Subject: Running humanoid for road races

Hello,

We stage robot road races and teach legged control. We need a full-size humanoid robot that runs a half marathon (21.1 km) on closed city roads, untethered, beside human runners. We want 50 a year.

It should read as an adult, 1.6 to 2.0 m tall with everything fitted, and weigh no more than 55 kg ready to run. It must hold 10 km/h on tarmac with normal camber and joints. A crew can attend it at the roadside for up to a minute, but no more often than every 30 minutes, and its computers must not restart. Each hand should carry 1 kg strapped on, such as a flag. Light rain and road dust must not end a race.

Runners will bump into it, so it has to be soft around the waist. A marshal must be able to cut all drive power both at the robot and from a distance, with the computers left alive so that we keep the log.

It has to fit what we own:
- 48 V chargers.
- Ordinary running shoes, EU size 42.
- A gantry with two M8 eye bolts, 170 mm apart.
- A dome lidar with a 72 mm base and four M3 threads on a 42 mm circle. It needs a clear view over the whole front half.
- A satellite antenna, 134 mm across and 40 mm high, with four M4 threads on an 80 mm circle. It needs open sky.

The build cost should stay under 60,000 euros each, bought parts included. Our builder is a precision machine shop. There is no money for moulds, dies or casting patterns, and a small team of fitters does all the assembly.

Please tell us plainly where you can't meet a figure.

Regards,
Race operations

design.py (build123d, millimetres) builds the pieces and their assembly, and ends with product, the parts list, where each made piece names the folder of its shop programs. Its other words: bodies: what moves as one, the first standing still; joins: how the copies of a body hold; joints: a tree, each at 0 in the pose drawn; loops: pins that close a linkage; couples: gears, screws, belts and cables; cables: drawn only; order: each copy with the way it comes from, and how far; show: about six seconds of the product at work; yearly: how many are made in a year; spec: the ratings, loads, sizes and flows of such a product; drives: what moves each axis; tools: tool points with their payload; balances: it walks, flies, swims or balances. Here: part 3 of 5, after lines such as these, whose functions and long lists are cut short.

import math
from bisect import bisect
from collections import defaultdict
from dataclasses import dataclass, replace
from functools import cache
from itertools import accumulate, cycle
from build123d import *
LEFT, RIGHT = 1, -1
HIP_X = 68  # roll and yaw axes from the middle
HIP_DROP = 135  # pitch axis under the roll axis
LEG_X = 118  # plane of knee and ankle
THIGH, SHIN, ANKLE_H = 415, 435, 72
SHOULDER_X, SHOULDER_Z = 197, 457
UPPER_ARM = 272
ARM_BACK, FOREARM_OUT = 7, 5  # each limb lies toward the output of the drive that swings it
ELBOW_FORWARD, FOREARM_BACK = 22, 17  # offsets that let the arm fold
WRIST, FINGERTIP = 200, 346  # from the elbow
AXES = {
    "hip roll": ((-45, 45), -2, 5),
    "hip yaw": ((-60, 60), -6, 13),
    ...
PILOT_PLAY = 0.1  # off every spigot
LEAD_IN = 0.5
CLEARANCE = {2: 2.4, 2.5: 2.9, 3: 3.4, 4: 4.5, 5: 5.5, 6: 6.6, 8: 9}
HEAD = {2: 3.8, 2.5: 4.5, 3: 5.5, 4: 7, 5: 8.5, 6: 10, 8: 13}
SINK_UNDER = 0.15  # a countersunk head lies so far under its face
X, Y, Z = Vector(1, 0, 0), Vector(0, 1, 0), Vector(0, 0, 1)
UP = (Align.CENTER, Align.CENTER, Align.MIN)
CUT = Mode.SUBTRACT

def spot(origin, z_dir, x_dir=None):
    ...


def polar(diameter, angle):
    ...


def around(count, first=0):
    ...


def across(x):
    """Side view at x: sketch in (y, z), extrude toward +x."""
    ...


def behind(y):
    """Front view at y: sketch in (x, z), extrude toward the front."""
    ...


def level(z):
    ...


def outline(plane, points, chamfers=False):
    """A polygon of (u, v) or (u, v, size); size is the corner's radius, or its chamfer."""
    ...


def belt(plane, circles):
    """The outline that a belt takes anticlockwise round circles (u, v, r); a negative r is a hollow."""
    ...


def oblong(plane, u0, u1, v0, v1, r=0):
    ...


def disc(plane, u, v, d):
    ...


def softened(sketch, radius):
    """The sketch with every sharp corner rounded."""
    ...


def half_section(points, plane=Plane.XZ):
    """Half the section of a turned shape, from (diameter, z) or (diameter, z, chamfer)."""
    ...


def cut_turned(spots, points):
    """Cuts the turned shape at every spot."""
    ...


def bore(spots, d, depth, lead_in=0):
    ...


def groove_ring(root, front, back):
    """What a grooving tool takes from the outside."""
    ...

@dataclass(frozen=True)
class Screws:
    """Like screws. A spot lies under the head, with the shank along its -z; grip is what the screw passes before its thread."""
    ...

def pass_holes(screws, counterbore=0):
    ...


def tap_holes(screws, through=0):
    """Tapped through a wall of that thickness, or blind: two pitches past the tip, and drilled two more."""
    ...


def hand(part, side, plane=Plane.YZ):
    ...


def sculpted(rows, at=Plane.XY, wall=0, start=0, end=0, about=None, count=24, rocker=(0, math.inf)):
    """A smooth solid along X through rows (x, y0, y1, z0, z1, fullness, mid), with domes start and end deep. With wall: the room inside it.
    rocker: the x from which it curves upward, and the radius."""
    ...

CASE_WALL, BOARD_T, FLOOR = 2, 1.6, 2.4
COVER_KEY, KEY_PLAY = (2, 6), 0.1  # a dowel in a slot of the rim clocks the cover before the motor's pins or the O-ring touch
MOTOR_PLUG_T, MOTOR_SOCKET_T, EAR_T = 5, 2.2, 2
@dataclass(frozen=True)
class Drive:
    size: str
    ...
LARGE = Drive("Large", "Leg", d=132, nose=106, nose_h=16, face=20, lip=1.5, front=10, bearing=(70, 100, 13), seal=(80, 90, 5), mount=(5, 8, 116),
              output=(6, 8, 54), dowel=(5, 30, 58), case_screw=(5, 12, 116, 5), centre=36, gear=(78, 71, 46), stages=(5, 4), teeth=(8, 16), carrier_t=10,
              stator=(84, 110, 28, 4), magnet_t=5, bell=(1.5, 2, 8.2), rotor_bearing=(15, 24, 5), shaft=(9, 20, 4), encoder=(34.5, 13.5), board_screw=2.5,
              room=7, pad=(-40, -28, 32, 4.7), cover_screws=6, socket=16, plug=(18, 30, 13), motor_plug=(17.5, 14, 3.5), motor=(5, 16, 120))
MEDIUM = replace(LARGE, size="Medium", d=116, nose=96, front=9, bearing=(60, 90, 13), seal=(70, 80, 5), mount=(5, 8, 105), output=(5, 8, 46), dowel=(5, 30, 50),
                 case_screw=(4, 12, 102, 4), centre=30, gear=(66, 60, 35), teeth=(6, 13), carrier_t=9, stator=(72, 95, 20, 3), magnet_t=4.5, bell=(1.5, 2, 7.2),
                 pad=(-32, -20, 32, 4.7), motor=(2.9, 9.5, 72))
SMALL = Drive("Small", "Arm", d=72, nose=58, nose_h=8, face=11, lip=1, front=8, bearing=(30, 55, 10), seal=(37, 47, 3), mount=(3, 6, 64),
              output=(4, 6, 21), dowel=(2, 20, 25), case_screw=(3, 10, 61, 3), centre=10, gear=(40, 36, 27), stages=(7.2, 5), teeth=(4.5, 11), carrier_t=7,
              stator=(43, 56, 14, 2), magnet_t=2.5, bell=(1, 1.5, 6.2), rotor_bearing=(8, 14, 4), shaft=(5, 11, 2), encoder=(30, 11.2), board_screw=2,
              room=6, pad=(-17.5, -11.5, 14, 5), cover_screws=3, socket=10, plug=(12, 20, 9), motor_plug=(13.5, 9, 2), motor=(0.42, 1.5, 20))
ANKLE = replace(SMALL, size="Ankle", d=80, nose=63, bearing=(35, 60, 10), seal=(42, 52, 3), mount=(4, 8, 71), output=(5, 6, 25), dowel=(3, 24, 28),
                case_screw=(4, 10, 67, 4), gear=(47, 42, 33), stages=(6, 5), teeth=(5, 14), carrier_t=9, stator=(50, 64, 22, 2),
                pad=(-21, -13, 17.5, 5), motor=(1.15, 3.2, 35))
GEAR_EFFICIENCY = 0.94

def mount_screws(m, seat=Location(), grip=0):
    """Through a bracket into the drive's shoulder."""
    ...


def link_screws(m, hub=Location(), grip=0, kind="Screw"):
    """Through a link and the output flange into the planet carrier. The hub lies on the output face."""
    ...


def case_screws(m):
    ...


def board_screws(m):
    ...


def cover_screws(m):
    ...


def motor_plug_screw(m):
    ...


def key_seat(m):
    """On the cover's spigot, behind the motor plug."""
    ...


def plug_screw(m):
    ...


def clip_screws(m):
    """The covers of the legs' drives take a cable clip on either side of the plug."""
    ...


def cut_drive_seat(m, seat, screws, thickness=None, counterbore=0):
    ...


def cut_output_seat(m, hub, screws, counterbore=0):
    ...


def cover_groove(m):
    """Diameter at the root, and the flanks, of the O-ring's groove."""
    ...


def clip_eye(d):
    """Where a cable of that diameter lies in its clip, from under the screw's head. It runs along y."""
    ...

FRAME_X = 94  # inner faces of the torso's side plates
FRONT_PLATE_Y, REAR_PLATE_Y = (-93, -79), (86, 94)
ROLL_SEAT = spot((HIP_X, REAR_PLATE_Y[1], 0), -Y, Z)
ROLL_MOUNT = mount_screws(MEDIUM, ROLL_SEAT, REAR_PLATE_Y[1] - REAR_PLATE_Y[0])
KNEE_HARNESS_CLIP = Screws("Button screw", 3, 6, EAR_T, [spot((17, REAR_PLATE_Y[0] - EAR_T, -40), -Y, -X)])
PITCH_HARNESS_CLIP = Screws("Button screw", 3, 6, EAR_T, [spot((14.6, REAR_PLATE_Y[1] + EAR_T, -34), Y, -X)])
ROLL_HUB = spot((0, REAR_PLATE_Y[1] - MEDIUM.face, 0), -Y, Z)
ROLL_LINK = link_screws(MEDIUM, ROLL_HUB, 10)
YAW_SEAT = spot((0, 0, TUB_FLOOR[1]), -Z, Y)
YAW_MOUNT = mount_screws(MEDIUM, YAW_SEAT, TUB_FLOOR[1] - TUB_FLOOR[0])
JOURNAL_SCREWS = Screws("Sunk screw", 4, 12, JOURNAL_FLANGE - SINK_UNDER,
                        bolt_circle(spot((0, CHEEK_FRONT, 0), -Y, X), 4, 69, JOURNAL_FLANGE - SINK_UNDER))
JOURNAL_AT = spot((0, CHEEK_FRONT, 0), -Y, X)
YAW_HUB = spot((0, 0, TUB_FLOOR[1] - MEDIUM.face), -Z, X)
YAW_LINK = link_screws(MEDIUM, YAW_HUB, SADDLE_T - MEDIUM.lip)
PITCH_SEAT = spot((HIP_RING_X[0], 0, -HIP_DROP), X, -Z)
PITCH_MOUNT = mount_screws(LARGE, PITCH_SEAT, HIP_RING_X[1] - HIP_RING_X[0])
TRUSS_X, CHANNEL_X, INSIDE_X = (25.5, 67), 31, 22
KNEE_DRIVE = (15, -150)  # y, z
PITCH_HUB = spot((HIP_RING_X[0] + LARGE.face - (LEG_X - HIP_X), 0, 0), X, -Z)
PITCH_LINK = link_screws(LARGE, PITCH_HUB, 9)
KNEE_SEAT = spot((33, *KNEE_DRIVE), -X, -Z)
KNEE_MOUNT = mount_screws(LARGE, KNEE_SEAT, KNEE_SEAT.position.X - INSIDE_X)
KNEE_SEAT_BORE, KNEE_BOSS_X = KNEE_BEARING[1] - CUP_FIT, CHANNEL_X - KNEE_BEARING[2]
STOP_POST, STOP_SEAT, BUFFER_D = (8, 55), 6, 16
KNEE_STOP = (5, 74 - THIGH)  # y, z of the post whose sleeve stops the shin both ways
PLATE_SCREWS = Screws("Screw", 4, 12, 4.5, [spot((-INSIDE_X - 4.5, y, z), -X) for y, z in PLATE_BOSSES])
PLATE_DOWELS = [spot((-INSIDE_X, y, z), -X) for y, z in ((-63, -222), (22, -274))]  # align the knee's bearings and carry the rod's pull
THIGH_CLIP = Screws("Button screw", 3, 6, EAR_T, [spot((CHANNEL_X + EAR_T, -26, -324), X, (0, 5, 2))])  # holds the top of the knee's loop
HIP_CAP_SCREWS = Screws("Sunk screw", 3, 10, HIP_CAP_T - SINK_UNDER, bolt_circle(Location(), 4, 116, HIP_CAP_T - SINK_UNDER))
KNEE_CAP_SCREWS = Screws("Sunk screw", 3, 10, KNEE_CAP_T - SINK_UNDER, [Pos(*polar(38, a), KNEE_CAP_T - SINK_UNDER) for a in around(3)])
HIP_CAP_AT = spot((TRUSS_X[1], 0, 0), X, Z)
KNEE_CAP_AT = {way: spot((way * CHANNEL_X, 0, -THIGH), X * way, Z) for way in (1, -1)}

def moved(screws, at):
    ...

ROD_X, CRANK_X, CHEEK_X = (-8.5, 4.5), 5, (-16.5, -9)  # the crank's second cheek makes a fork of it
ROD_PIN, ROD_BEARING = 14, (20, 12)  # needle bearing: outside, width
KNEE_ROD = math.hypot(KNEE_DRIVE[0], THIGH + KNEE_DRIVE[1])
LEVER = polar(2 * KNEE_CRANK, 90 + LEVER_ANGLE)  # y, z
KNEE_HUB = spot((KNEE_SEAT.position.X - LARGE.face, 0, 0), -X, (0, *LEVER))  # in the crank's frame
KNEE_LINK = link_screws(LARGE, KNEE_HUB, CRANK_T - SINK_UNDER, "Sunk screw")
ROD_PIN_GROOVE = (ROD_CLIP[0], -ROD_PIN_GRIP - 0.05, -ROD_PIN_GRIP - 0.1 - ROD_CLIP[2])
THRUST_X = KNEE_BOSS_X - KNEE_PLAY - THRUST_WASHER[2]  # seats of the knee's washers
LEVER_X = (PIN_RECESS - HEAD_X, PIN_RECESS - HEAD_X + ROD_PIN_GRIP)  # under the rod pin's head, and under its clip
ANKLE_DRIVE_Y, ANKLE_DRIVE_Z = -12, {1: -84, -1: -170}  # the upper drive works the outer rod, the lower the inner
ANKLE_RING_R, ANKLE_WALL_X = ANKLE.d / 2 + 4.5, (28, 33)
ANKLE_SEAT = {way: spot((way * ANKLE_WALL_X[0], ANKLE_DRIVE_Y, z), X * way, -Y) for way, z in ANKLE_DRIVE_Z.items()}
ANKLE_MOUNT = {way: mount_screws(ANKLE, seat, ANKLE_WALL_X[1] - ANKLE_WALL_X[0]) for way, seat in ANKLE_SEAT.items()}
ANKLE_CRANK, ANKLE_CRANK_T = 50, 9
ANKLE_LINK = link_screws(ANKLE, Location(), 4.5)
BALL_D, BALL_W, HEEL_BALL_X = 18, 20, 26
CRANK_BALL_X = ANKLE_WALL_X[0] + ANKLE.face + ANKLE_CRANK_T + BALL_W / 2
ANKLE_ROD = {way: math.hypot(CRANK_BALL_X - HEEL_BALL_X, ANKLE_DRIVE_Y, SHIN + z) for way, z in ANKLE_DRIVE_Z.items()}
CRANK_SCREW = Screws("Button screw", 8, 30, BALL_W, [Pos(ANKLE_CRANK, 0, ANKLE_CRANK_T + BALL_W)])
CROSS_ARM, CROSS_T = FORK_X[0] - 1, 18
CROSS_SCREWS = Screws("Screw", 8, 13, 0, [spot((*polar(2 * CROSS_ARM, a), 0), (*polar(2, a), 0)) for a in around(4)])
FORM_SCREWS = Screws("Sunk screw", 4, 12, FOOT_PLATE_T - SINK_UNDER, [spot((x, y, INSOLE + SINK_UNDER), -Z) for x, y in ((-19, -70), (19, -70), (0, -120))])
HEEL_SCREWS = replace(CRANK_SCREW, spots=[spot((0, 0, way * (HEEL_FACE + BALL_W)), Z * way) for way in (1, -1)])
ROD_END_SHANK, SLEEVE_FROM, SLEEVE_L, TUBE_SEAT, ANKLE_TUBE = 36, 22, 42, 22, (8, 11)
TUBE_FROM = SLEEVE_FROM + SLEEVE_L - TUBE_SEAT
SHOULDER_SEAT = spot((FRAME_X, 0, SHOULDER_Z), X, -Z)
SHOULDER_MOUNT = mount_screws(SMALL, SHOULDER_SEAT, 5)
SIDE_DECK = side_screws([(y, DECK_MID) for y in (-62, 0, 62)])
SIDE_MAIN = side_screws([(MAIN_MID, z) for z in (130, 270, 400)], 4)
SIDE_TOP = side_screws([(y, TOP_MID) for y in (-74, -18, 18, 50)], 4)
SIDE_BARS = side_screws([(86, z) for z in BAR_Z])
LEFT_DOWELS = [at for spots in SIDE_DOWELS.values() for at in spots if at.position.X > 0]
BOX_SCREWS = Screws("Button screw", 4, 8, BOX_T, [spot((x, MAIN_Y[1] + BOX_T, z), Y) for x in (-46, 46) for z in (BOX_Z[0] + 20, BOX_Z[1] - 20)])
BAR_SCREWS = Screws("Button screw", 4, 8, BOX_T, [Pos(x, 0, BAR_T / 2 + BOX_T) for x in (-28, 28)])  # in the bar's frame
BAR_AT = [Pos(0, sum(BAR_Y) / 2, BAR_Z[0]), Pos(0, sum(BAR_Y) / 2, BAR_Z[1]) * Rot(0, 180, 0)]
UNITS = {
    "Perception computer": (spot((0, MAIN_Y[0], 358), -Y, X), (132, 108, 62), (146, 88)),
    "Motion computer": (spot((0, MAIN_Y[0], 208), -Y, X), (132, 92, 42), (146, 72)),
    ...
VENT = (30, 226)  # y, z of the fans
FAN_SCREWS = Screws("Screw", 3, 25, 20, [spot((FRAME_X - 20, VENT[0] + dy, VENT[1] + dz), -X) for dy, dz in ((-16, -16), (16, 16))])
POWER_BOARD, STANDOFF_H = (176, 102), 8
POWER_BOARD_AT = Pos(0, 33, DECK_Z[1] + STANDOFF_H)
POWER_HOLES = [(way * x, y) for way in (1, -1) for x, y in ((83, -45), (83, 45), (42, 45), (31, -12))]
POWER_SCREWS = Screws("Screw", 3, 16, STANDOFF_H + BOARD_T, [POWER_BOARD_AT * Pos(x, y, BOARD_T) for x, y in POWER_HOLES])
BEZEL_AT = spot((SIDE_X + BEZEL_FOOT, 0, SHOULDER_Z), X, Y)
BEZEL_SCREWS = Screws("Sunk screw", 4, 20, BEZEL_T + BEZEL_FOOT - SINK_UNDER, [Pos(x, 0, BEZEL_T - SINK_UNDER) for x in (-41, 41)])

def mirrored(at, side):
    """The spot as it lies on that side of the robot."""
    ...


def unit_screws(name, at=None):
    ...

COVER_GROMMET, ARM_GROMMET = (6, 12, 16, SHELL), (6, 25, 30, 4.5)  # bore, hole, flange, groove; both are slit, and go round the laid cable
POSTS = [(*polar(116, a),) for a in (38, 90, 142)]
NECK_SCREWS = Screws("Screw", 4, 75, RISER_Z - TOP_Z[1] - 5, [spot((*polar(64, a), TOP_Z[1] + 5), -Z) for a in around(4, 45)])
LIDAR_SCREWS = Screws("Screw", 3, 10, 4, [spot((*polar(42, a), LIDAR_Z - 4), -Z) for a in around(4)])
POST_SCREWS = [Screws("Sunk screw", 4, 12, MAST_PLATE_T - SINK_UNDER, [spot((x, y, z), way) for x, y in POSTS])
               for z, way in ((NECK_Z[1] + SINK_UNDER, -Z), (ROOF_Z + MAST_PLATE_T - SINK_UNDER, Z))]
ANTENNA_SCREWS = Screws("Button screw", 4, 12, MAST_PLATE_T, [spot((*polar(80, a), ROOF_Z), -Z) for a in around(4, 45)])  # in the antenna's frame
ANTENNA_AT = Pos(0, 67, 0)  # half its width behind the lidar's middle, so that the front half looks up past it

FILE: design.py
# ---------------------------------------------------------------- Arm
# The shoulder has its origin where pitch and roll cross, arm root and upper arm where roll and yaw do; elbow and forearm have theirs at the elbow's height.

RING_T, HUB_T, HUB_R = 5, 8, 21  # plates that hold a small drive, and that sit on its output
ARM_SHELL, ARM_SEAM, SWING_GAP = 2, 0.2, 1  # wall of the printed shells, what each stands back from a seam, and the gap to a shell that moves
SHELL_BOSS, ROOT_R = 10, 4.2  # the radius lies where a plate meets a collar
SPIGOT_L, TUBE_WALL = 14, 2  # where a tube is screwed on
ALONG_ARM = Plane((0, 0, 0), x_dir=-Z, z_dir=X)  # rows: down the arm, y from and to, x from and to

# Shoulder: one shell from the bezel round the roll drive, whose output looks back
SHOULDER_HUB = spot((FRAME_X + SMALL.face - SHOULDER_X, 0, 0), X, -Y)
SHOULDER_LINK = link_screws(SMALL, SHOULDER_HUB, HUB_T)
ARM_ROLL_SEAT = spot((0, 20, 0), Y, -Z)
ARM_ROLL_MOUNT = mount_screws(SMALL, ARM_ROLL_SEAT, RING_T)
RIB_Z = (18, 23)
CAP_SCREWS = {way: Screws("Button screw", 3, 8, 3, [spot((x, 11, way * (RIB_Z[1] + 3)), Z * way) for x in (-72, -44)]) for way in (1, -1)}  # only the lower pair is fitted
BACK_SCREWS = Screws("Button screw", 3, 8, 3, [spot((-66, ARM_ROLL_SEAT.position.Y + RING_T + 3, z), Y) for z in (-10, 10)])
SHOULDER_R, SHOULDER_Y, SHOULDER_FULL, SHOULDER_SEAM = 44, (-51, 49), 4, 28.5
SHOULDER_ROWS = [(-79, -43, 43, -43, 43, 2), (-64, -46, 43, -42, 42, 2.3), (-46, -50, 45, -42, 42, 3), (-24, -51, 48, -43, 43, 3.8),
                 (SHOULDER_R, *SHOULDER_Y, -SHOULDER_R, SHOULDER_R, SHOULDER_FULL)]
CABLE_NOTCH = (-64, -52, -30)  # x from and to, and its front end


def make_shoulder_bracket():
    root, front = SHOULDER_HUB.position.X - SMALL.lip, ARM_ROLL_SEAT.position.Y
    wall, back, half = SHOULDER_HUB.position.X + HUB_T, front + RING_T, RIB_Z[1]
    neck = lambda plane: softened(disc(plane, 0, 0, SMALL.d) + oblong(plane, root - 30, 0, -half, half), 9) & oblong(plane, root, 50, -50, 50)
    with BuildPart() as bracket:
        extrude(neck(behind(back)), RING_T)
        extrude(oblong(behind(front), root, -38, -half, half), front)
        extrude(oblong(behind(front), wall, -20, -RIB_Z[0], RIB_Z[0], 4.5), front, mode=CUT)
        extrude(belt(across(root), [(0, 0, half), (back, -half, 0), (back, half, 0)]), wall - root)
        cut_output_seat(SMALL, SHOULDER_HUB, SHOULDER_LINK)
        cut_drive_seat(SMALL, ARM_ROLL_SEAT, ARM_ROLL_MOUNT)
        for screws in (*CAP_SCREWS.values(), BACK_SCREWS):
            tap_holes(screws, through=RING_T)
    return bracket.part


def add_shell(rows, screws, **shape):
    """A printed shell of the arm, with a boss from its wall to the seat of each screw."""
    with BuildPart(mode=Mode.PRIVATE) as room:
        add(sculpted(rows, wall=ARM_SHELL, count=32, **shape))
        for like in screws:
            bore([at * Pos(0, 0, 30 - like.grip) for at in like.spots], SHELL_BOSS, 30)
    add(sculpted(rows, count=32, **shape))
    add(room.part, mode=CUT)


def make_shoulder_cap(side=LEFT):
    """Slides on from the front, with its bosses over the bracket's ribs."""
    with BuildPart() as cap:
        add_shell(SHOULDER_ROWS, CAP_SCREWS.values(), end=SHOULDER_R, about="y")
        extrude(oblong(behind(SHOULDER_SEAM), -90, 60, -60, 60), -40, mode=CUT)
        pass_holes(CAP_SCREWS[-1], counterbore=20)
        extrude(oblong(level(-RIB_Z[1]), *CABLE_NOTCH, 50, 5), -30, mode=CUT)
    return hand(cap.part, side)


def make_shoulder_back():
    """Closes the neck of either shoulder behind the bracket"""
    seam, swing, reach = SHOULDER_SEAM + 2 * ARM_SEAM, SHOULDER_R + 2 * SWING_GAP, 6
    with BuildPart() as back:
        add_shell(SHOULDER_ROWS, [BACK_SCREWS], end=SHOULDER_R, about="y")
        extrude(oblong(behind(seam), -90, -30, -50, 50), -40, mode=Mode.INTERSECT)
        cut_turned([spot((0, seam, 0), Y)], [(0, 0), (2 * swing, 0), (2 * (swing - reach), 20), (0, 20)])
        extrude(outline(Plane.XY, [(0, seam), (-swing - 0.5, seam), (reach - swing - 0.5, seam + 20), (0, seam + 20)]), 50, both=True, mode=CUT)
        with Locations(*(at * Pos(0, 0, -BACK_SCREWS.grip) for at in BACK_SCREWS.spots)):
            Cylinder(SHELL_BOSS / 2, 6, align=UP)
        pass_holes(BACK_SCREWS, counterbore=20)
    return back.part


# Arm root: an angle from the roll drive's output to the yaw drive's, under a cuff that carries the shoulder's shell on into the arm
ARM_HUB = spot((0, ARM_ROLL_SEAT.position.Y + SMALL.face - ARM_BACK, 0), Y, -Z)
ARM_LINK = link_screws(SMALL, ARM_HUB, HUB_T)
COLLAR_TOP, COLLAR_T = -SHOULDER_R - 4, 8
ARM_YAW_HUB = spot((0, 0, COLLAR_TOP - COLLAR_T + SMALL.lip), Z, -Y)
ARM_YAW_LINK = link_screws(SMALL, ARM_YAW_HUB, 3)
CUFF_SCREWS = Screws("Button screw", 3, 10, 3, [Pos(24, y, HUB_T + 3) for y in (-11, 11)])  # from the output face
CUFF_ROWS = [(-SHOULDER_R, *(y - ARM_BACK for y in SHOULDER_Y), -SHOULDER_R, SHOULDER_R, SHOULDER_FULL), (22, -52, 42, -43, 43, 3),
             (45, -44, 42, -42, 42, 2.2), (64, -41.5, 41.5, -41.5, 41.5, 2)]


def make_arm_bracket():
    front, back = ARM_HUB.position.Y - SMALL.lip, ARM_HUB.position.Y + HUB_T
    with BuildPart() as bracket:
        extrude(belt(behind(back), [(0, 0, HUB_R), (-HUB_R, COLLAR_TOP, 0), (HUB_R, COLLAR_TOP, 0)]), back - front)
        extrude(belt(level(COLLAR_TOP), [(0, 0, HUB_R), (HUB_R, back, 0), (-HUB_R, back, 0)]), -COLLAR_T)
        cut_output_seat(SMALL, ARM_HUB, ARM_LINK)
        cut_output_seat(SMALL, ARM_YAW_HUB, ARM_YAW_LINK, counterbore=COLLAR_T - SMALL.lip - ARM_YAW_LINK.grip)
        tap_holes(moved(CUFF_SCREWS, ARM_HUB), through=HUB_T + SMALL.lip)
    return bracket.part


def make_shoulder_cuff(side=LEFT):
    """Goes over the bracket from above. It is cut lower in the armpit, where the shoulder's neck comes near."""
    seam, swing, screws = behind(SHOULDER_SEAM - ARM_BACK + SWING_GAP), SHOULDER_R + SWING_GAP, moved(CUFF_SCREWS, ARM_HUB)
    with BuildPart() as cuff:
        add_shell(CUFF_ROWS, [screws], at=ALONG_ARM, start=SHOULDER_R, about="y")
        extrude(disc(seam, 0, 0, 2 * swing) + outline(seam, [(-60, -54), (0, -43), (0, -26), (60, -26), (60, 60), (-60, 60)]), 100, dir=-Y, mode=CUT)
        pass_holes(screws, counterbore=12)
        bore([at * Pos(0, 0, 12) for at in ARM_LINK.spots], HEAD[ARM_LINK.d] + 1, 12)  # ways of the hub's screws
    return hand(cuff.part, side)


def radial_screws(diameter, z, wall, count, first, length=8):
    spots = [spot((*polar(diameter - 2 * SINK_UNDER, a), z), (*polar(2, a), 0)) for a in around(count, first)]
    return Screws("Sunk screw", 3, length, wall, spots)


# Upper arm: one tapered tube. The yaw drive hangs in its top by a ring and turns with it
ARM_YAW_SEAT, YAW_RING_T, YAW_RING_D = ARM_YAW_HUB * Pos(0, 0, -SMALL.face), 6.5, SMALL.d + 1.2
ARM_YAW_MOUNT, YAW_RING_Z = mount_screws(SMALL, ARM_YAW_SEAT, YAW_RING_T), ARM_YAW_SEAT.position.Z
YAW_RING_SECTION = [(SMALL.nose, YAW_RING_Z + YAW_RING_T), (YAW_RING_D - PILOT_PLAY, YAW_RING_Z + YAW_RING_T, 0.3), (YAW_RING_D - PILOT_PLAY, YAW_RING_Z, 0.2),
                    (SMALL.nose, YAW_RING_Z, 0.3)]
ELBOW_TOP, ELBOW_T, ELBOW_CUFF = 44, 7, 70  # above the elbow: the tube's end on its plate, and the top of the white cuff
ARM_TUBE_D, ARM_TAPER_Z = (YAW_RING_D + 2 * TUBE_WALL, 75, 58, 55.4), (-124, ELBOW_CUFF + 3 - UPPER_ARM)  # band under the shoulder's cuff, both ends of the taper, foot
ARM_TUBE_BORE = round(ARM_TUBE_D[3] - 2 * TUBE_WALL, 1)
ARM_TUBE_SECTION = [(YAW_RING_D, YAW_RING_Z + 9, LEAD_IN), (ARM_TUBE_D[0], YAW_RING_Z + 9, 0.3), (ARM_TUBE_D[0], YAW_RING_Z - 1), (ARM_TUBE_D[1], YAW_RING_Z - 9),
                    (ARM_TUBE_D[1], ARM_TAPER_Z[0]), (ARM_TUBE_D[2], ARM_TAPER_Z[1]), (ARM_TUBE_D[3], ARM_TAPER_Z[1] - 2.5), (ARM_TUBE_D[3], ELBOW_TOP - UPPER_ARM, 0.3),
                    (ARM_TUBE_BORE, ELBOW_TOP - UPPER_ARM, LEAD_IN), (ARM_TUBE_BORE, ARM_TAPER_Z[1]), (ARM_TUBE_D[2] - 2, ARM_TAPER_Z[1] + 4),
                    (SMALL.d + 0.4, ARM_TAPER_Z[0]), (SMALL.d + 0.4, YAW_RING_Z), (YAW_RING_D, YAW_RING_Z)]
RING_SCREWS = radial_screws(ARM_TUBE_D[0], YAW_RING_Z + YAW_RING_T / 2, TUBE_WALL, 6, 90)
TUBE_SCREWS = radial_screws(ARM_TUBE_D[3], ELBOW_TOP + SPIGOT_L / 2 - UPPER_ARM, TUBE_WALL, 6, 0)
TUBE_CABLE_AT = spot((0, 34.2, -154), (0, 1, -0.11))


def make_yaw_ring():
    with BuildPart() as ring:
        revolve(half_section(YAW_RING_SECTION), Axis.Z)
        pass_holes(ARM_YAW_MOUNT)
        tap_holes(RING_SCREWS, through=8.5)
    return ring.part


def make_arm_tube():
    with BuildPart() as tube:
        revolve(half_section(ARM_TUBE_SECTION), Axis.Z)
        pass_holes(RING_SCREWS)
        pass_holes(TUBE_SCREWS)
        bore([ELBOW_AT * screws.spots[0] for screws in ELBOW_COVER_SCREWS.values()], CLEARANCE[3], 6)
        bore([TUBE_CABLE_AT * Pos(0, 0, 1)], ARM_GROMMET[1], 10)  # passes the harness's plugs
    return tube.part


# Elbow: a rounded knuckle, most of which belongs to the upper arm; its outer end turns with the forearm and runs on into its cuff
ELBOW_AT = Pos(0, 0, -UPPER_ARM)
ELBOW_SEAT = spot((16, -ELBOW_FORWARD, 0), X, Z)
ELBOW_MOUNT = mount_screws(SMALL, ELBOW_SEAT, RING_T)
ELBOW_R, ELBOW_X, ELBOW_FULL, KNUCKLE_SEAM = 41, (-59, 39), 4, ELBOW_SEAT.position.X + 8.5
ELBOW_ROWS = [(-ELBOW_CUFF, -30, 30, -30, 30, 2), (-58, -30, 30, -31, 30, 2), (-44, -31, 30, -39, 32, 2.2), (-38, -40, 30, -47, 34, 2.9), (-30, -52, 29, -53, 36, 3.4),
              (-16, -60, 25, -57, 38, 3.8), (ELBOW_R, -ELBOW_FORWARD - ELBOW_R, ELBOW_R - ELBOW_FORWARD, *ELBOW_X, ELBOW_FULL)]
ELBOW_GROOVE = (59, 64, 62.5)
ELBOW_COVER_SCREWS = {way: radial_screws(60, ELBOW_TOP + SPIGOT_L / 2, 4, 1, 90 * way, 10) for way in (1, -1)}  # through cover and tube
ELBOW_CABLE = (-5, 4, 26)  # x, y and diameter of the hole that passes the plug


def make_elbow_bracket(side=LEFT):
    inner, under = ELBOW_SEAT.position.X, ELBOW_TOP - ELBOW_T
    with BuildPart() as bracket:
        extrude(belt(across(inner), [(-ELBOW_FORWARD, 0, SMALL.d / 2), (17, under - ROOT_R, -ROOT_R), (17.5, under, 0), (17.5, under + 1, 0), (0, under, 0), (-28, under, 0)]), RING_T)
        extrude(disc(level(under), 0, 0, ARM_TUBE_D[3] - 0.4) - oblong(level(under), KNUCKLE_SEAM, 40, -30, 30), ELBOW_T)
        extrude(disc(level(ELBOW_TOP), 0, 0, ARM_TUBE_BORE - PILOT_PLAY), SPIGOT_L)
        chamfer(bracket.faces().sort_by(Axis.Z)[-1].edges(), LEAD_IN)
        bore([Pos(0, 0, ELBOW_TOP + SPIGOT_L)], 40, SPIGOT_L + ELBOW_T - 3)
        extrude(disc(level(under), *ELBOW_CABLE), ELBOW_T, mode=CUT)
        cut_drive_seat(SMALL, ELBOW_SEAT, ELBOW_MOUNT)
        for screws in (moved(TUBE_SCREWS, ELBOW_AT.inverse()), *ELBOW_COVER_SCREWS.values()):
            tap_holes(screws, through=6.5)
    return hand(bracket.part, side)


@cache
def elbow_shell():
    with BuildPart() as shell:
        add_shell(ELBOW_ROWS, [], at=ALONG_ARM, end=ELBOW_R, about="z")
        extrude(disc(across(KNUCKLE_SEAM), -ELBOW_FORWARD, 0, 2 * (ELBOW_R + 2 * SWING_GAP)), 20, mode=CUT)
        add(groove_ring(*ELBOW_GROOVE), mode=CUT)
    return shell.part


def make_elbow_cover(way, side=LEFT):
    """The rear (1) or the front (-1) half; their seam runs from the tube's axis to the drive's."""
    seam = [(y + way * ARM_SEAM, z) for y, z in ((0, 90), (0, 36), (-ELBOW_FORWARD, 0), (-ELBOW_FORWARD, -50))]
    with BuildPart() as cover:
        add(elbow_shell())
        extrude(outline(across(-70), [*seam, (80 * way, -50), (80 * way, 90)]), 140, mode=Mode.INTERSECT)
        pass_holes(ELBOW_COVER_SCREWS[way])
    return hand(cover.part, side)


FOREARM_HUB = spot((ELBOW_SEAT.position.X + SMALL.face, 0, 0), X, -Z)
FOREARM_LINK = link_screws(SMALL, FOREARM_HUB, 3)

FOREARM_HUB_T, CUFF_Z = 7, (-52, -ELBOW_R - 3 * SWING_GAP)
FOREARM_D, WRIST_D, WRIST_BORE = 51, 44, 40
FOREARM_BORE = FOREARM_D - 2 * TUBE_WALL
FOREARM_AT = Pos(FOREARM_OUT, FOREARM_BACK, 0)
FOREARM_SCREWS = radial_screws(FOREARM_D, CUFF_Z[0] - SPIGOT_L / 2, TUBE_WALL, 4, 45)
WRIST_SCREWS = radial_screws(WRIST_D, 10 - WRIST, TUBE_WALL, 2, 90)
FOREARM_SECTION = [(FOREARM_BORE, CUFF_Z[0], LEAD_IN), (FOREARM_D, CUFF_Z[0], 0.3), (FOREARM_D, -105), (WRIST_D, 20 - WRIST), (WRIST_D, -WRIST, LEAD_IN),
                   (WRIST_BORE, -WRIST, LEAD_IN), (WRIST_BORE, 22 - WRIST), (FOREARM_BORE, -108)]
FOREARM_CUFF_R = 28
FOREARM_ROWS = [(-ELBOW_R, -ELBOW_R, ELBOW_R, *ELBOW_X, ELBOW_FULL), (16, -38, 44, -44, 39, 4), (30, -28, 45, -30, 39, 3.6), (43, -13, 45, -25, 39, 3.2),
                (52, -11.5, 45, -23.5, 38, 2.9), (64, *(middle + way * FOREARM_CUFF_R for middle in (FOREARM_BACK, FOREARM_OUT) for way in (-1, 1)), 2)]
FOREARM_COVER_SCREWS = {1: Screws("Sunk screw", 3, 10, ELBOW_X[1] - FOREARM_HUB.position.X - FOREARM_HUB_T - SINK_UNDER,
                                  [spot((ELBOW_X[1] - SINK_UNDER, y, z), X) for y, z in ((2, -22), (14, -34))]),
                        -1: moved(radial_screws(FOREARM_D + 7, sum(CUFF_Z) / 2, 3.5, 1, 180), FOREARM_AT)}


def make_forearm_bracket(side=LEFT):
    """A hub on the elbow's output, a collar, and a spigot for the tube."""
    inner, (bottom, top) = FOREARM_HUB.position.X - SMALL.lip, CUFF_Z
    outer, root, middle = FOREARM_HUB.position.X + FOREARM_HUB_T, (FOREARM_BACK - 16, FOREARM_BACK + 16), (FOREARM_OUT, FOREARM_BACK)
    with BuildPart() as bracket:
        extrude(belt(across(inner), [(0, 0, HUB_R), (root[0] + 1, top + ROOT_R, -ROOT_R), (root[0], top, 0), (FOREARM_BACK, top - 2, 0), (root[1], top, 0),
                                     (root[1] - 1, top + ROOT_R, -ROOT_R)]), outer - inner)
        extrude(belt(level(bottom), [(*middle, FOREARM_D / 2), (outer, root[0], 0), (outer, root[1], 0)]), top - bottom)
        extrude(outline(behind(50), [(outer - 3.5, bottom), (outer, bottom), (outer, bottom + 3.5)]), 70, mode=CUT)
        extrude(disc(level(bottom), *middle, FOREARM_BORE - PILOT_PLAY), -SPIGOT_L)
        chamfer(bracket.faces().sort_by(Axis.Z)[0].edges(), LEAD_IN)
        bore([spot((*middle, bottom - SPIGOT_L), -Z)], 36, SPIGOT_L + 1)
        cut_output_seat(SMALL, FOREARM_HUB, FOREARM_LINK, counterbore=FOREARM_HUB_T - FOREARM_LINK.grip)
        tap_holes(FOREARM_COVER_SCREWS[1], through=outer - inner)
        tap_holes(FOREARM_COVER_SCREWS[-1])
        tap_holes(moved(FOREARM_SCREWS, FOREARM_AT), through=6.5)
    return hand(bracket.part, side)


@cache
def forearm_shell():
    seam, swing = across(KNUCKLE_SEAM + SWING_GAP), -CUFF_Z[1]
    with BuildPart() as shell:
        add_shell(FOREARM_ROWS, [FOREARM_COVER_SCREWS[1]], at=ALONG_ARM, start=ELBOW_R, about="z")
        extrude(disc(seam, 0, 0, 2 * swing) + outline(seam, [(-60, -swing), (0, -swing), (0, -20), (60, -20), (60, 60), (-60, 60)]), 100, dir=-X, mode=CUT)
        bore([FOREARM_AT * Pos(0, 0, CUFF_Z[1])], FOREARM_D + 0.6, 30)
    return shell.part


def make_forearm_cover(way, side=LEFT):
    """The outer (1) or the inner (-1) half."""
    with BuildPart() as cover:
        add(forearm_shell())
        extrude(oblong(across(FOREARM_OUT + way * ARM_SEAM), -60, 60, -70, 50), 60 * way, mode=Mode.INTERSECT)
        pass_holes(FOREARM_COVER_SCREWS[way])
    return hand(cover.part, side)


def make_elbow_pad(side=LEFT):
    """Foam on the elbow's outer end, above the screws of the forearm's cover."""
    with BuildPart() as pad:
        extrude(disc(across(30), 0, 6, 44), ELBOW_X[1] + 12 - 30)
        add(sculpted(FOREARM_ROWS, at=ALONG_ARM, start=ELBOW_R, about="z", count=32), mode=CUT)
    return hand(pad.part, side)


def make_forearm():
    with BuildPart() as forearm:
        revolve(half_section(FOREARM_SECTION), Axis.Z)
        pass_holes(FOREARM_SCREWS)
        pass_holes(WRIST_SCREWS)
    return forearm.part


# Gloved hand: rows run down from the wrist; across is x, and the palm looks toward +y
GLOVE_TURN = -18  # of the palm about the forearm
GLOVE = Plane((0, 0, -WRIST), x_dir=-Z, z_dir=(*polar(2, GLOVE_TURN - 90), 0))
PALM_ROWS = [(0, -24, 24, -23, 23, 2), (12, -26, 26, -21, 21, 2.2), (34, -38, 39, -18, 19, 2.6), (54, -44, 45, -17, 17, 3.2), (86, -45, 46, -16, 14, 3.6)]
PALM_ROOM = [(-19, -10, 10, -10, 10, 2), (10, -20, 20, -17, 17, 2), (36, -34, 35, -15, 16, 2.6), (76, -38, 39, -13, 12, 3.2)]
# Thumb and fingers: from the wrist, x, curl toward the palm and radius, at the root, the middle joint and the tip
DIGITS = [[(22, -17, 3, 11), (56, -45, 11, 12), (102, -55, 25, 9)],
          [(56, -28, 0, 10), (98, -32, 3, 10), (FINGERTIP - WRIST - 10, -35, 18, 8)],
          [(56, -7, 0, 10), (102, -9, 3, 10), (FINGERTIP - WRIST, -10, 16, 8)],
          [(56, 14, 0, 10), (100, 15, 3, 10), (FINGERTIP - WRIST - 4, 16, 17, 8)],
          [(56, 34, 0, 9), (92, 37, 4, 9), (FINGERTIP - WRIST - 20, 41, 16, 8)]]


@cache
def glove():
    with BuildPart() as part:
        add(sculpted(PALM_ROWS, GLOVE, end=16, about="y"))
        for digit in DIGITS:
            add(sculpted([(along, x - r, x + r, -curl - r, -curl + r, 2) for along, x, curl, r in digit], GLOVE, end=9))
        extrude(disc(level(-WRIST), 0, 0, 52), -5)  # band at the wrist
        extrude(disc(level(-WRIST), 0, 0, WRIST_BORE - 0.4), 18)
        add(sculpted(PALM_ROOM, GLOVE, end=10), mode=CUT)
        bore([at * Pos(0, 0, 0.5 - WRIST_SCREWS.grip) for at in WRIST_SCREWS.spots], 4, 10)
    return part.part


def make_hand(side=LEFT):
    return hand(glove(), side)


# ---------------------------------------------------------------- Layout: where each copy lies, what holds it, and when it goes in

places, bodies = defaultdict(list), defaultdict(list)
joins, joints, loops, couples, drives, groups, tools, cables = [], [], [], [], [], [], [], []
fasteners = {}
IN, OUT = -1, 1


def xyz(vector):
    return [round(v, 4) for v in vector]


@dataclass(frozen=True)
class Link:
    """Spots are given as on the left side."""

    body: str
    frame: Location
    side: int = LEFT

    def at(self, place):
        return self.frame * mirrored(place, self.side)

    def point(self, *p):
        return self.at(Pos(*p)).position

    def way(self, direction):
        return self.point(direction) - self.frame.position

    def inside(self, place, body=None):
        """The frame of a piece or unit that lies at that spot."""
        return Link(body or self.body, self.at(place))

    def shifted(self, place):
        """The same link, seen from another origin."""
        return Link(self.body, self.frame * Pos(mirrored(place, self.side).position), self.side)

    def put(self, piece, place=None):
        """With no spot, the piece is drawn in the link's frame."""
        places[piece].append(self.frame if place is None else self.at(place))
        bodies[self.body].append(name := f"{piece}-{len(places[piece])}")
        return name

    def turned(self, piece, axis):
        """A piece that serves both sides: on the right it is turned half round that axis."""
        return Link(self.body, self.frame * Rot(*axis * (0 if self.side == LEFT else 180))).put(piece)

    def handed(self, piece, place=None):
        return self.put(f"{piece} {'left' if self.side == LEFT else 'right'}", place)

    def step(self, copies, direction, travel):
        return {"put": [copies] if isinstance(copies, str) else list(copies), "from": xyz(self.way(direction)), "travel": travel}

    def screw(self, screws, piece=None, sunk=0):
        """The steps that drive these screws, one for each direction."""
        if not piece:
            fasteners[screws.name] = screws
        by_way = defaultdict(list)
        for at in screws.spots:
            by_way[tuple(xyz(Plane(at).z_dir))].append(self.put(piece or screws.name, at))
        return [self.step(copies, Vector(way), screws.length + sunk + 2) for way, copies in by_way.items()]

    def via(self, point, direction):
        """A point on a cable's way."""
        return [self.body, xyz(self.point(*point)), xyz(self.way(Vector(direction).normalized()))]

    def hinge(self, name, body, origin, axis, angle=0, limits=None):
        """The link that turns on this one; a mirrored hinge turns the other way."""
        self_axis = self.way(axis) * self.side
        joints.append({"name": name, "type": "hinge", "on": self.body, "moves": body, "at": xyz(self.point(*origin)), "axis": xyz(self_axis)})
        if limits:
            joints[-1]["range"] = [limit - angle for limit in limits]
        turn = Vector(axis.X, self.side * axis.Y, self.side * axis.Z) * angle
        return Link(body, self.frame * Pos(self.side * origin[0], *origin[1:]) * Rot(*turn), self.side)

    def axis(self, name, body, origin, axis):
        """One of the twenty."""
        label = "left" if self.side == LEFT else "right"
        return self.hinge(f"{label} {name}", f"{label} {body}", origin, axis, stride(name, self.side), AXES[name][0])


def stride(name, side):
    return AXES[name][2 if side == LEFT else 1]


def group(name, steps):
    groups.append({"group": name, "steps": steps})
    return f"@{name}"


def join(how, *pairs):
    joins.extend([*pair, how] for pair in pairs)


def set_inserts(inserts, piece):
    join("press", *((insert, piece) for insert in inserts))  # knurled, and melted in with a hot iron


def pin(link, plate, spots, *kinds):
    """The step that presses dowels of these kinds, in turn, through a plate."""
    dowels = [link.put(kind, at) for at, kind in zip(spots, cycle(kinds))]
    join("press", *((dowel, plate) for dowel in dowels))
    return link.step(dowels, -Plane(spots[0]).z_dir, 18)


@dataclass(frozen=True)
class Clip:
    """A cable clip with its screw; at is the frame under the screw's head."""

    at: Link
    d: float

    def steps(self):
        return [self.at.step(self.at.put(f"Cable clip {self.d}"), Z, 16), *self.at.screw(Screws("Button screw", 3, 6, EAR_T, [Location()]))]

    def via(self, toward):
        return self.at.via(clip_eye(self.d), Y * math.copysign(1, self.at.way(Y).dot(toward)))


def ball_bearing(name, outer, inner, place):
    """Both rings; the spot is given in the frame of the link that holds the outer one."""
    return [outer.put(f"{name} outer ring", place), Link(inner.body, outer.frame, outer.side).put(f"{name} inner ring", place)]


@dataclass(frozen=True)
class Built:
    """A drive, ready to be bolted in."""

    group: str
    motor: list
    case: Link
    m: Drive
    clips: list

    def lead(self, toward, sense, straight=False, aside=0):
        """Where a cable leaves (OUT) or enters (IN) the plug: at the end that lies toward that direction, or straight out of its back there."""
        (_, length, height), x, back = self.m.plug, self.m.socket_x, self.m.back
        end = math.copysign(1, self.case.way(Y).dot(toward))
        if straight:
            return self.case.via((x, end * length / 5, back - height), -Z * sense)
        return self.case.via((x + aside, end * length / 2, back - height / 2), Y * end * sense)


def build_drive(m, name, fixed, seat, moving, hub, clips=()):
    """Lays out one drive. It turns the hinge that was made last. clips: side of the plug (1 or -1), the clip's turn about its screw, and its cable."""
    joint, size = joints[-1], m.size
    case, out = fixed.inside(seat), moving.inside(hub * Pos(0, 0, -m.face))
    rotor = Link(f"{name} rotor", case.frame)
    joints.append({"name": f"{name} rotor", "type": "hinge", "on": fixed.body, "moves": rotor.body, "at": xyz(case.frame.position), "axis": joint["axis"]})
    housing, gear_case, cover, stator, ring, seal, race = (case.put(f"{size} {piece}") for piece in (
        "housing", "gear case", "cover", "stator", "ring gear", "lip seal", "roller bearing outer ring"))
    flange, carrier, roller = (out.put(f"{size} {piece}") for piece in ("output flange", "planet carrier", "roller bearing inner ring"))
    shaft, bell, sun = (rotor.put(f"{size} {piece}") for piece in ("rotor shaft", "rotor bell", "sun"))
    magnets = rotor.put(f"{size} magnet ring", Pos(0, 0, m.stack_back))
    kind = m.kind
    bearings = [ball_bearing(f"{kind} rotor bearing", case, rotor, Pos(0, 0, m.journal_back + k * m.rotor_bearing[2])) for k in (0, 1)]
    # The rotor's ring has 64 poles, whose field dies within 2 mm; so the two-pole magnet on the output's stem is alone at the chip on the axis
    track, magnet = rotor.put(f"{kind} encoder ring", Pos(0, 0, m.track_face)), out.put(f"{kind} encoder magnet", Pos(0, 0, m.target_face))
    dowel = out.put(f"{size if m is ANKLE else kind} dowel", Pos(m.dowel[2] / 2, 0, (m.face + m.carrier_top - m.dowel[1]) / 2))
    board = case.put(f"{size} driver board", Pos(0, 0, m.board_back))
    pad = case.put(f"{size} thermal pad", Pos(0, 0, m.back + FLOOR))
    o_ring = case.put(f"{size} O-ring", Pos(0, 0, sum(cover_groove(m)[1:]) / 2))
    socket, plug = (case.put(f"{kind} {piece}", Pos(m.socket_x, 0, m.back)) for piece in ("socket", "plug"))
    socket_ring = case.put(f"{kind} socket O-ring", Pos(m.socket_x, 0, m.back + FLOOR / 2))
    motor_plug = case.put(f"{kind} motor plug", Pos(-m.land / 2, 0, m.motor_plug_z))
    motor_socket = case.put(f"{kind} motor socket", Pos(m.pins_x, 0, m.board_front))
    key = case.put("Cover key", key_seat(m) * Pos(0, 0, CASE_WALL - COVER_KEY[1] / 2))
    join("press", (seal, housing), (ring, gear_case), (flange, roller), (dowel, flange), (bell, shaft), (key, cover))
    join("glue", (stator, gear_case), (magnets, bell), (track, bell), (magnet, carrier), (pad, cover))
    # Retaining compound: in warm aluminium a fit alone would slip at peak torque or let the dowel creep. No press goes through the rotor's bearings
    join("glue", (ring, gear_case), (bell, shaft), (dowel, flange), (sun, shaft), *(pair for outer, inner in bearings for pair in ((outer, gear_case), (inner, shaft))))
    join("solder", (socket, board), (motor_socket, board))
    couples.append({"follows": rotor.body, "drive": joint["name"], "ratio": m.ratio if joint["on"] == fixed.body else -m.ratio, "between": [sun, carrier], "unit": True})
    wire_motor(m, case)
    reach = 30 - m.back
    gearbox = group(f"{name} gearbox", [{"put": [gear_case]}, *(case.step(pair, Z, reach) for pair in bearings), case.step([ring, carrier, sun], Z, reach)])
    runner = group(f"{name} magnet bell", [{"put": [bell]}, case.step(shaft, Z, 60), case.step(magnets, Z, 40), case.step(track, -Z, 10)])
    wired = group(f"{name} board", [{"put": [board]}, case.step(motor_socket, Z, 10), case.step(socket, -Z, 15), case.step(socket_ring, -Z, 15)])
    lid = group(f"{name} cover", [{"put": [cover]}, case.step(key, -X, 10), case.step(o_ring, Z, 15), case.step(pad, Z, 20), case.step(wired, Z, 25), *case.screw(board_screws(m))])
    # The flange is pressed in while the housing is still empty, with the anvil under the bearing's inner ring
    steps = [{"put": [housing]}, case.step(seal, Z, 15), case.step([race, roller], -Z, reach), case.step(flange, Z, 30), case.step(gearbox, -Z, reach),
             *case.screw(case_screws(m)), case.step(dowel, Z, 35), case.step(stator, -Z, reach), case.step(runner, -Z, reach),
             case.step(magnet, -Z, 25), case.step(motor_plug, -Z, 25), *case.screw(motor_plug_screw(m)), case.step(lid, -Z, 25), *case.screw(cover_screws(m)),
             case.step(plug, -Z, 12), *case.screw(plug_screw(m))]
    clips = [Clip(case.inside(spot(clip_screws(m).spots[way * fixed.side < 0].position, -Z, (*polar(2, turn * fixed.side), 0))), d) for way, turn, d in clips]
    return Built(group(f"{name} drive", [*steps, *(step for clip in clips for step in clip.steps())]), [stator, magnets], case, m, clips)


def rate(joint, drive, speed, gain=1, partner=None):
    """Speed in rad/s; gain: what the linkage and a second motor add."""
    rated, peak = (math.floor(torque * drive.m.ratio * GEAR_EFFICIENCY * gain) for torque in drive.m.motor[:2])
    drives.append({"joint": joint, "by": drive.motor, "rated": rated, "peak": peak, "speed": round(math.degrees(speed)), **({"with": partner} if partner else {})})


def build_foot(label, foot):
    plate, form = foot.put("Foot plate"), foot.put("Shoe form")
    bushes = [foot.put("Ankle bush", spot((0, way * CROSS_ARM, 0), Y * way)) for way in (1, -1)]
    inserts = [foot.put("Insert M4", at * Pos(0, 0, -FORM_SCREWS.grip)) for at in FORM_SCREWS.spots]
    join("press", *((bush, plate) for bush in bushes))
    set_inserts(inserts, form)
    lasted = group(f"{label} shoe form", [{"put": [form]}, foot.step(inserts, -Z, 12)])
    steps = [{"put": [plate]}, foot.step(bushes[0], -Y, 14), foot.step(bushes[1], Y, 14)]
    return plate, group(f"{label} foot", steps), [foot.step(lasted, -Y, 130), *foot.screw(FORM_SCREWS)]


def build_ankle_rod(name, way, crank, foot):
    """A carbon tube between two rod ends, from the crank's screw to the heel shaft."""
    top, heel = crank.point(way * CRANK_BALL_X, ANKLE_CRANK, 0), foot.point(way * HEEL_BALL_X, ANKLE_CRANK, 0)
    along, outward, length = (heel - top).normalized(), crank.way(X * way), ANKLE_ROD[way]
    rod = Link(name, spot(top, outward - along * outward.dot(along), along))
    joints.append({"name": name, "type": "ball", "on": crank.body, "moves": name, "at": xyz(top), "axis": xyz(outward)})
    loops.append({"between": [name, foot.body], "type": "ball", "at": xyz(heel), "axis": xyz(foot.way(X))})
    tube = rod.put("Long ankle tube" if way == 1 else "Short ankle tube", spot((TUBE_FROM, 0, 0), X))
    steps = [{"put": [tube]}]
    for end, link, x in ((rod, crank, CRANK_BALL_X), (rod.inside(Pos(length, 0, 0) * Rot(0, 0, 180)), foot, HEEL_BALL_X)):
        sleeve, nut = end.put("Rod sleeve", spot((SLEEVE_FROM, 0, 0), X)), end.put("Rod nut", spot((SLEEVE_FROM - 4, 0, 0), X))
        eye = group(f"{name} end at {link.body}", [{"put": [end.put("Rod end"), link.put("Rod end ball", spot((way * x, ANKLE_CRANK, 0), X))]}, end.step(nut, X, 25)])
        join("glue", (sleeve, tube))
        steps += [end.step(sleeve, -X, 30), end.step(eye, -X, 25)]
    return group(name, steps)


def build_shin(label, thigh):
    """Shin, ankle and foot, with the knee's pin. Gives the link, its steps and its drives."""
    shin = thigh.axis("knee", "shin", (0, 0, -THIGH), X)
    cross = shin.axis("ankle pitch", "ankle cross", (0, 0, -SHIN), X)
    foot = cross.axis("ankle roll", "foot", (0, 0, 0), -Y)
    bone, knee_pin = shin.handed("Shin"), shin.put("Knee pin", spot((0, 0, 0), X))
    bushes = [shin.put("Ankle bush", spot((way * CROSS_ARM, 0, -SHIN), X * way)) for way in (1, -1)]
    plate, footing, lasting = build_foot(label, foot)
    heel_at = spot((0, ANKLE_CRANK, 0), X)
    heel = foot.put("Heel shaft", heel_at)
    join("press", (knee_pin, bone), (heel, plate), *((bush, bone) for bush in bushes))
    pivots = lambda spots: cross.screw(Screws("Screw", 8, 25, 0, spots), "Ankle shoulder screw")
    washers = [shin.step(shin.put("Thrust washer", spot((way * THRUST_X, 0, 0), X * way)), X * way, 15) for way in (1, -1)]
    steps = [{"put": [bone]}, shin.step(knee_pin, -X, 70), *washers, shin.step(bushes[0], -X, 14), shin.step(bushes[1], X, 14),
             shin.step(cross.put("Ankle cross"), -Z, 50), *pivots(CROSS_SCREWS.spots[::2]), foot.step(footing, -Z, 60), *pivots(CROSS_SCREWS.spots[1::2]),
             foot.step(heel, X, 70), *lasting]
    units, rods = {}, []
    for way, where in ((1, "outer"), (-1, "inner")):
        name = f"{label} {where} ankle"
        crank = shin.hinge(f"{name} crank", f"{name} crank", (0, ANKLE_DRIVE_Y, ANKLE_DRIVE_Z[way]), X, stride("ankle pitch", shin.side))
        hub = spot((way * (ANKLE_WALL_X[0] + ANKLE.face), 0, 0), X * way, Y)
        units[way], lever = build_drive(ANKLE, name, shin, ANKLE_SEAT[way], crank, hub, [(1, -8, SHIN_HARNESS)] * (way < 0)), crank.inside(hub)
        steps += [shin.step(units[way].group, X * -way, 85), *shin.screw(ANKLE_MOUNT[way]), lever.step(lever.put("Ankle crank"), Z, 15), *lever.screw(ANKLE_LINK)]
        rods += [foot.step(build_ankle_rod(f"{name} rod", way, crank, foot), X * way, 40), *lever.screw(CRANK_SCREW)]
    # Both motors work both axes, alike for pitch and opposed for roll; each axis names one of them
    rate(f"{label} ankle pitch", units[1], 13, 2, f"{label} ankle roll")
    rate(f"{label} ankle roll", units[-1], 8, 2 * HEEL_BALL_X / ANKLE_CRANK, f"{label} ankle pitch")
    shoe = [foot.put("Shoe sole"), foot.put("Shoe upper")]
    join("glue", (shoe[0], plate))  # the shoe goes on in one and is laced over form and plate, with tape under the plate
    return shin, bone, [*steps, *rods, *foot.inside(heel_at).screw(HEEL_SCREWS)], units, [{"put": shoe[1:], "in_place": "opened"}, foot.step(shoe[0], -Z, 70)]


def build_leg(label, trunk):
    """Gives the steps that fit the hip's drives and cradle, the rings of the front bearing, the steps that fit the rest of the leg, and those for the shoe."""
    cradle = trunk.axis("hip roll", "cradle", (HIP_X, 0, 0), -Y)
    roll = build_drive(MEDIUM, f"{label} hip roll", trunk, ROLL_SEAT, cradle, ROLL_HUB, [(-1, -15, LEG_HARNESS)])
    hip = cradle.axis("hip yaw", "hip", (0, 0, 0), Z)
    yaw = build_drive(MEDIUM, f"{label} hip yaw", cradle, YAW_SEAT, hip, YAW_HUB, [(1, -5, LEG_HARNESS)])
    thigh = hip.axis("hip pitch", "thigh", (LEG_X - HIP_X, 0, -HIP_DROP), -X)
    pitch = build_drive(LARGE, f"{label} hip pitch", hip, PITCH_SEAT, thigh, PITCH_HUB, [(1, 12, LEG_HARNESS), (-1, 90, KNEE_HARNESS)])
    shin, bone, shin_steps, ankles, shoe = build_shin(label, thigh)
    bend = stride("knee", trunk.side)
    crank = thigh.hinge(f"{label} knee crank", f"{label} knee crank", (0, *KNEE_DRIVE), X, bend)
    knee = build_drive(LARGE, f"{label} knee", thigh, KNEE_SEAT, crank, KNEE_HUB, [(-1, -15, KNEE_HARNESS), (1, 10, SHIN_HARNESS)])
    pad = knee.case.put("Knee pad", Pos(0, 0, LARGE.back))
    join("glue", (pad, f"Large cover-{len(places['Large cover'])}"))
    rod = crank.hinge(f"{label} knee rod", f"{label} knee rod", (0, *LEVER), X, -bend)
    loops.append({"between": [rod.body, shin.body], "at": xyz(shin.point(0, *LEVER)), "axis": xyz(shin.way(X))})
    for joint, drive in (("hip roll", roll), ("hip yaw", yaw), ("hip pitch", pitch), ("knee", knee)):
        rate(f"{label} {joint}", drive, 15)

    bar = rod.inside(spot((ROD_X[0], 0, 0), X, (0, -KNEE_DRIVE[0], -THIGH - KNEE_DRIVE[1])))
    link, needles = bar.put("Knee rod"), [bar.put("Needle bearing", Pos(x, 0, (ROD_X[1] - ROD_X[0] - ROD_BEARING[1]) / 2)) for x in (0, KNEE_ROD)]
    frame, plate, lever = thigh.handed("Thigh"), thigh.handed("Thigh plate"), crank.handed("Knee crank", KNEE_HUB)
    pinning = []
    for holder, fork, x, way in ((crank, lever, KNEE_HUB.position.X + LARGE.lip, X), (shin, bone, LEVER_X[0], -X)):
        head = holder.inside(spot((x, *LEVER), way, (0, -LEVER[0], -LEVER[1])))
        rod_pin, clip = head.put("Rod pin"), head.put("Rod pin clip", Pos(0, 0, ROD_PIN_GROOVE[2] + 0.025))
        join("press", (rod_pin, fork))
        join("snap", (clip, rod_pin))
        pinning.append([head.step(rod_pin, Z, 45), head.step(clip, -X, 22)])
    bearings = {way: thigh.put("Knee bearing", spot((way * KNEE_BOSS_X, 0, -THIGH), X * way)) for way in (1, -1)}
    post, buffer = thigh.put("Stop post", spot((-STOP_POST[1] / 2, *KNEE_STOP), X)), thigh.put("Stop buffer", spot((-INSIDE_X, *KNEE_STOP), X))
    join("press", (bearings[1], frame), (bearings[-1], plate), *((needle, link) for needle in needles))
    # Both rod pins are pressed on the bench, with an anvil under the fork; crank, rod and shin then go into the thigh as one
    rodded = group(f"{label} knee rod", [{"put": [link]}, bar.step(needles, Z, 20), crank.inside(KNEE_HUB).step(lever, X * -1, 110), *pinning[0]])
    lower = group(f"{label} lower leg", [*shin_steps, bar.step(rodded, -X, 100), *pinning[1]])
    lid, loop_clip = group(f"{label} thigh plate", [{"put": [plate]}, pin(thigh, plate, PLATE_DOWELS, "Frame dowel")]), Clip(thigh.inside(THIGH_CLIP.spots[0]), SHIN_HARNESS)
    steps = [{"put": [frame]}, thigh.step(knee.group, X, 80), *thigh.screw(KNEE_MOUNT), thigh.step(pad, X, 25), thigh.step(post, -X, 70), thigh.step(buffer, -X, 60),
             thigh.step(lower, -X, 110), *crank.screw(KNEE_LINK), thigh.step(lid, -X, 30), *thigh.screw(PLATE_SCREWS), *loop_clip.steps()]
    for way, at in KNEE_CAP_AT.items():
        steps += [thigh.step(bearings[way], X * way, 15), thigh.step(thigh.put("Knee cap", at), X * way, 10), *thigh.screw(moved(KNEE_CAP_SCREWS, at))]
    leg = group(f"{label} leg", steps)

    journal = cradle.put("Roll journal", JOURNAL_AT)
    support = ball_bearing("Roll bearing", trunk, cradle, spot((HIP_X, FRONT_PLATE_Y[1], 0), -Y))
    join("press", (support[0], "Pelvis front plate-1"))
    anchors = [Clip(trunk.inside(screws.spots[0]), d) for screws, d in ((PITCH_HARNESS_CLIP, LEG_HARNESS), (KNEE_HARNESS_CLIP, KNEE_HARNESS))]
    first = [*(step for clip in anchors for step in clip.steps()), trunk.step(roll.group, Y, 40), *trunk.screw(ROLL_MOUNT), cradle.step(cradle.put("Roll cradle"), -Y, 20), *cradle.screw(ROLL_LINK),
             cradle.step(yaw.group, Z, 110), *cradle.screw(YAW_MOUNT), cradle.step(journal, -Y, 15), *cradle.screw(JOURNAL_SCREWS),
             hip.step(hip.turned("Hip bracket", Z), -Z, 20), *hip.screw(YAW_LINK),
             {"put": [pitch.group], "path": [xyz(hip.way(X * -30)), xyz(hip.way(Z * -150))]}, *hip.screw(PITCH_MOUNT)]
    last = [thigh.step(leg, X, 130), *thigh.screw(PITCH_LINK), thigh.step(thigh.put("Hip cap", HIP_CAP_AT), X, 10), *thigh.screw(moved(HIP_CAP_SCREWS, HIP_CAP_AT))]
    wire_leg(trunk, cradle, hip, thigh, shin, [roll, yaw, pitch, knee, ankles[1], ankles[-1]], anchors, loop_clip)
    return first, support, last, shoe


def build_arm(label, trunk):
    """Gives the steps that fit the shoulder's drive in the torso, and those that fit the arm."""
    shoulder = trunk.axis("shoulder pitch", "shoulder", (SHOULDER_X, 0, SHOULDER_Z), -X)
    pitch = build_drive(SMALL, f"{label} shoulder pitch", trunk, SHOULDER_SEAT, shoulder, SHOULDER_HUB)
    root = shoulder.axis("shoulder roll", "arm root", (0, ARM_BACK, 0), -Y)
    roll = build_drive(SMALL, f"{label} shoulder roll", shoulder, ARM_ROLL_SEAT, root, ARM_HUB)
    arm = root.axis("shoulder yaw", "upper arm", (0, 0, 0), Z)
    yaw = build_drive(SMALL, f"{label} shoulder yaw", arm, ARM_YAW_SEAT, root, ARM_YAW_HUB)
    forearm, elbow = arm.axis("elbow", "forearm", (0, -ELBOW_FORWARD, -UPPER_ARM), -X), arm.shifted(ELBOW_AT)
    bend = build_drive(SMALL, f"{label} elbow", elbow, ELBOW_SEAT, forearm, FOREARM_HUB)
    for joint, drive in (("shoulder pitch", pitch), ("shoulder roll", roll), ("shoulder yaw", yaw), ("elbow", bend)):
        rate(f"{label} {joint}", drive, 14)

    tube = forearm.shifted(FOREARM_AT)
    palm = tube.handed("Hand")
    inserts = [tube.put("Insert M3", at * Pos(0, 0, -WRIST_SCREWS.grip - 0.3)) for at in WRIST_SCREWS.spots]
    set_inserts(inserts, palm)
    tools.append({"on": palm, "at": xyz(tube.point(0, 0, 60 - FINGERTIP)), "payload_kg": 1})
    gloved = group(f"{label} hand", [{"put": [palm]}, tube.step(inserts[0], Y, 12), tube.step(inserts[1], -Y, 12)])
    lower = group(f"{label} forearm", [{"put": [forearm.handed("Forearm bracket")]}, tube.step(tube.put("Forearm tube"), -Z, 25), *tube.screw(FOREARM_SCREWS),
                                       tube.step(gloved, -Z, 25), *tube.screw(WRIST_SCREWS)])
    hung = group(f"{label} yaw ring", [{"put": [arm.put("Yaw ring")]}, arm.step(yaw.group, -Z, 20), *arm.screw(ARM_YAW_MOUNT)])
    steps = [{"put": [arm.put("Upper arm tube")]}, arm.step(hung, Z, 90), *arm.screw(RING_SCREWS), elbow.step(elbow.handed("Elbow bracket"), -Z, 25), *arm.screw(TUBE_SCREWS),
             arm.inside(TUBE_CABLE_AT).step(arm.put("Arm grommet", TUBE_CABLE_AT), Z, 12), elbow.step(bend.group, -X, 60), *elbow.screw(ELBOW_MOUNT)]
    for way, half in ((1, "rear"), (-1, "front")):
        steps += [elbow.step(elbow.handed(f"Elbow cover {half}"), Y * way, 70), *elbow.screw(ELBOW_COVER_SCREWS[way])]
    steps += [forearm.step(lower, X, 80), *forearm.screw(FOREARM_LINK)]
    for way, half in ((1, "outer"), (-1, "inner")):
        steps += [forearm.step(forearm.handed(f"Forearm cover {half}"), X * way, 70), *forearm.screw(FOREARM_COVER_SCREWS[way])]
    pad = forearm.handed("Elbow pad")
    join("glue", (pad, f"Forearm cover outer {label}-1"))
    steps.append(forearm.step(pad, X, 15))
    limb = group(f"{label} arm", [*steps, root.step(root.put("Upper arm bracket"), Z, 15), *root.screw(ARM_YAW_LINK),
                                  root.step(root.handed("Shoulder cuff"), Z, 95), *root.screw(moved(CUFF_SCREWS, ARM_HUB), sunk=8)])
    steps = [trunk.step(trunk.put("Shoulder bezel", BEZEL_AT), X, 15), *trunk.screw(moved(BEZEL_SCREWS, BEZEL_AT)),
             shoulder.step(shoulder.turned("Shoulder bracket", Y), X, 25), *shoulder.screw(SHOULDER_LINK),
             shoulder.step(roll.group, -Y, 50), *shoulder.screw(ARM_ROLL_MOUNT),
             shoulder.step(shoulder.handed("Shoulder cap"), -Y, 90), *shoulder.screw(CAP_SCREWS[-1], sunk=20),
             root.step(limb, Y, 80), *root.screw(ARM_LINK, sunk=10), shoulder.step(shoulder.turned("Shoulder back", Y), Y, 25), *shoulder.screw(BACK_SCREWS, sunk=20)]
    wire_arm(trunk, shoulder, root, arm, elbow, [pitch, roll, yaw, bend])
    return [trunk.step(pitch.group, -X, 20), *trunk.screw(SHOULDER_MOUNT)], steps


def build_mast(trunk):
    lidar = group("lidar", [{"put": [trunk.put("Lidar riser")]}, trunk.step([trunk.put("Lidar base"), trunk.put("Lidar dome")], Z, 20), *trunk.screw(LIDAR_SCREWS)])
    posts = [trunk.put("Mast post", Pos(*at)) for at in POSTS]
    deck = group("mast deck", [{"put": [trunk.put("Mast deck")]}, trunk.step(posts, Z, 20), *trunk.screw(POST_SCREWS[0]), trunk.step(trunk.put("Mast roof"), Z, 20),
                               *trunk.screw(POST_SCREWS[1]), trunk.step(trunk.put("Antenna", ANTENNA_AT), Z, 20), *trunk.screw(moved(ANTENNA_SCREWS, ANTENNA_AT)), trunk.step(lidar, -Y, 120)])
    return group("mast", [{"put": [trunk.put("Mast foot")]}, trunk.step(trunk.put("Mast neck"), Z, 20), trunk.step(deck, Z, 20), *trunk.screw(NECK_SCREWS)])

def build_torso(trunk, halves, shoulders):
    """The frame on the pelvis's deck, with all that it carries."""
    def unit(name):
        at = trunk.inside(UNITS[name][0])
        return [at.step(at.put(name), Z, 25), *trunk.screw(unit_screws(name))]

    board = trunk.put("Power board", POWER_BOARD_AT)
    spacers = [trunk.put("Board spacer", POWER_BOARD_AT * Pos(x, y, -STANDOFF_H)) for x, y in POWER_HOLES]
    steps = [{"put": [trunk.put("Pelvis deck")]}, *unit("Inertial unit"), *unit("Contactor"), *unit("Auxiliary battery"),
             trunk.step(spacers, Z, 20), trunk.step(board, Z, 20), *trunk.screw(POWER_SCREWS)]
    box = [{"put": [trunk.put("Battery box")]}]
    for at in BAR_AT:
        bar = trunk.inside(at)
        box += [bar.step(bar.put("Back bar"), -Z, 20), *bar.screw(BAR_SCREWS)]
    box += [trunk.step(trunk.put("Main plate"), -Y, 20), *trunk.screw(BOX_SCREWS), *unit("Battery socket"), *unit("Motion computer"), *unit("Perception computer")]
    core, sides = group("battery bay", box), []
    for (label, half), inner, shoulder in zip(halves.items(), (["Radio stop"], ["Converter", "Braking resistor"]), shoulders):
        plate, fan = half.handed("Side plate"), half.put("Fan", spot((FRAME_X, *VENT), -X, Z))
        sides.append(group(f"{label} torso side", [{"put": [plate]}, pin(half, plate, LEFT_DOWELS, "Plate dowel", "Plate diamond pin"), *(step for name in inner for step in unit(name)),
                                                   half.step(fan, -X, 20), *half.screw(FAN_SCREWS), *shoulder]))
    top = group("shoulder plate", [{"put": [trunk.put("Top plate")]}, *unit("Depth camera")])
    on = lambda way: [step for screws in (SIDE_DECK, SIDE_MAIN, SIDE_BARS, SIDE_TOP) for step in trunk.screw(
        Screws(screws.kind, screws.d, screws.length, screws.grip, [at for at in screws.spots if way * at.position.X > 0]))]
    right, left = on(RIGHT), on(LEFT)
    return group("torso", [*steps, trunk.step(sides[0], -X, 60), right[0], trunk.step(core, X, 200), *right[1:3], trunk.step(top, X, 200), right[3],
                           trunk.step(sides[1], X, 60), *left])
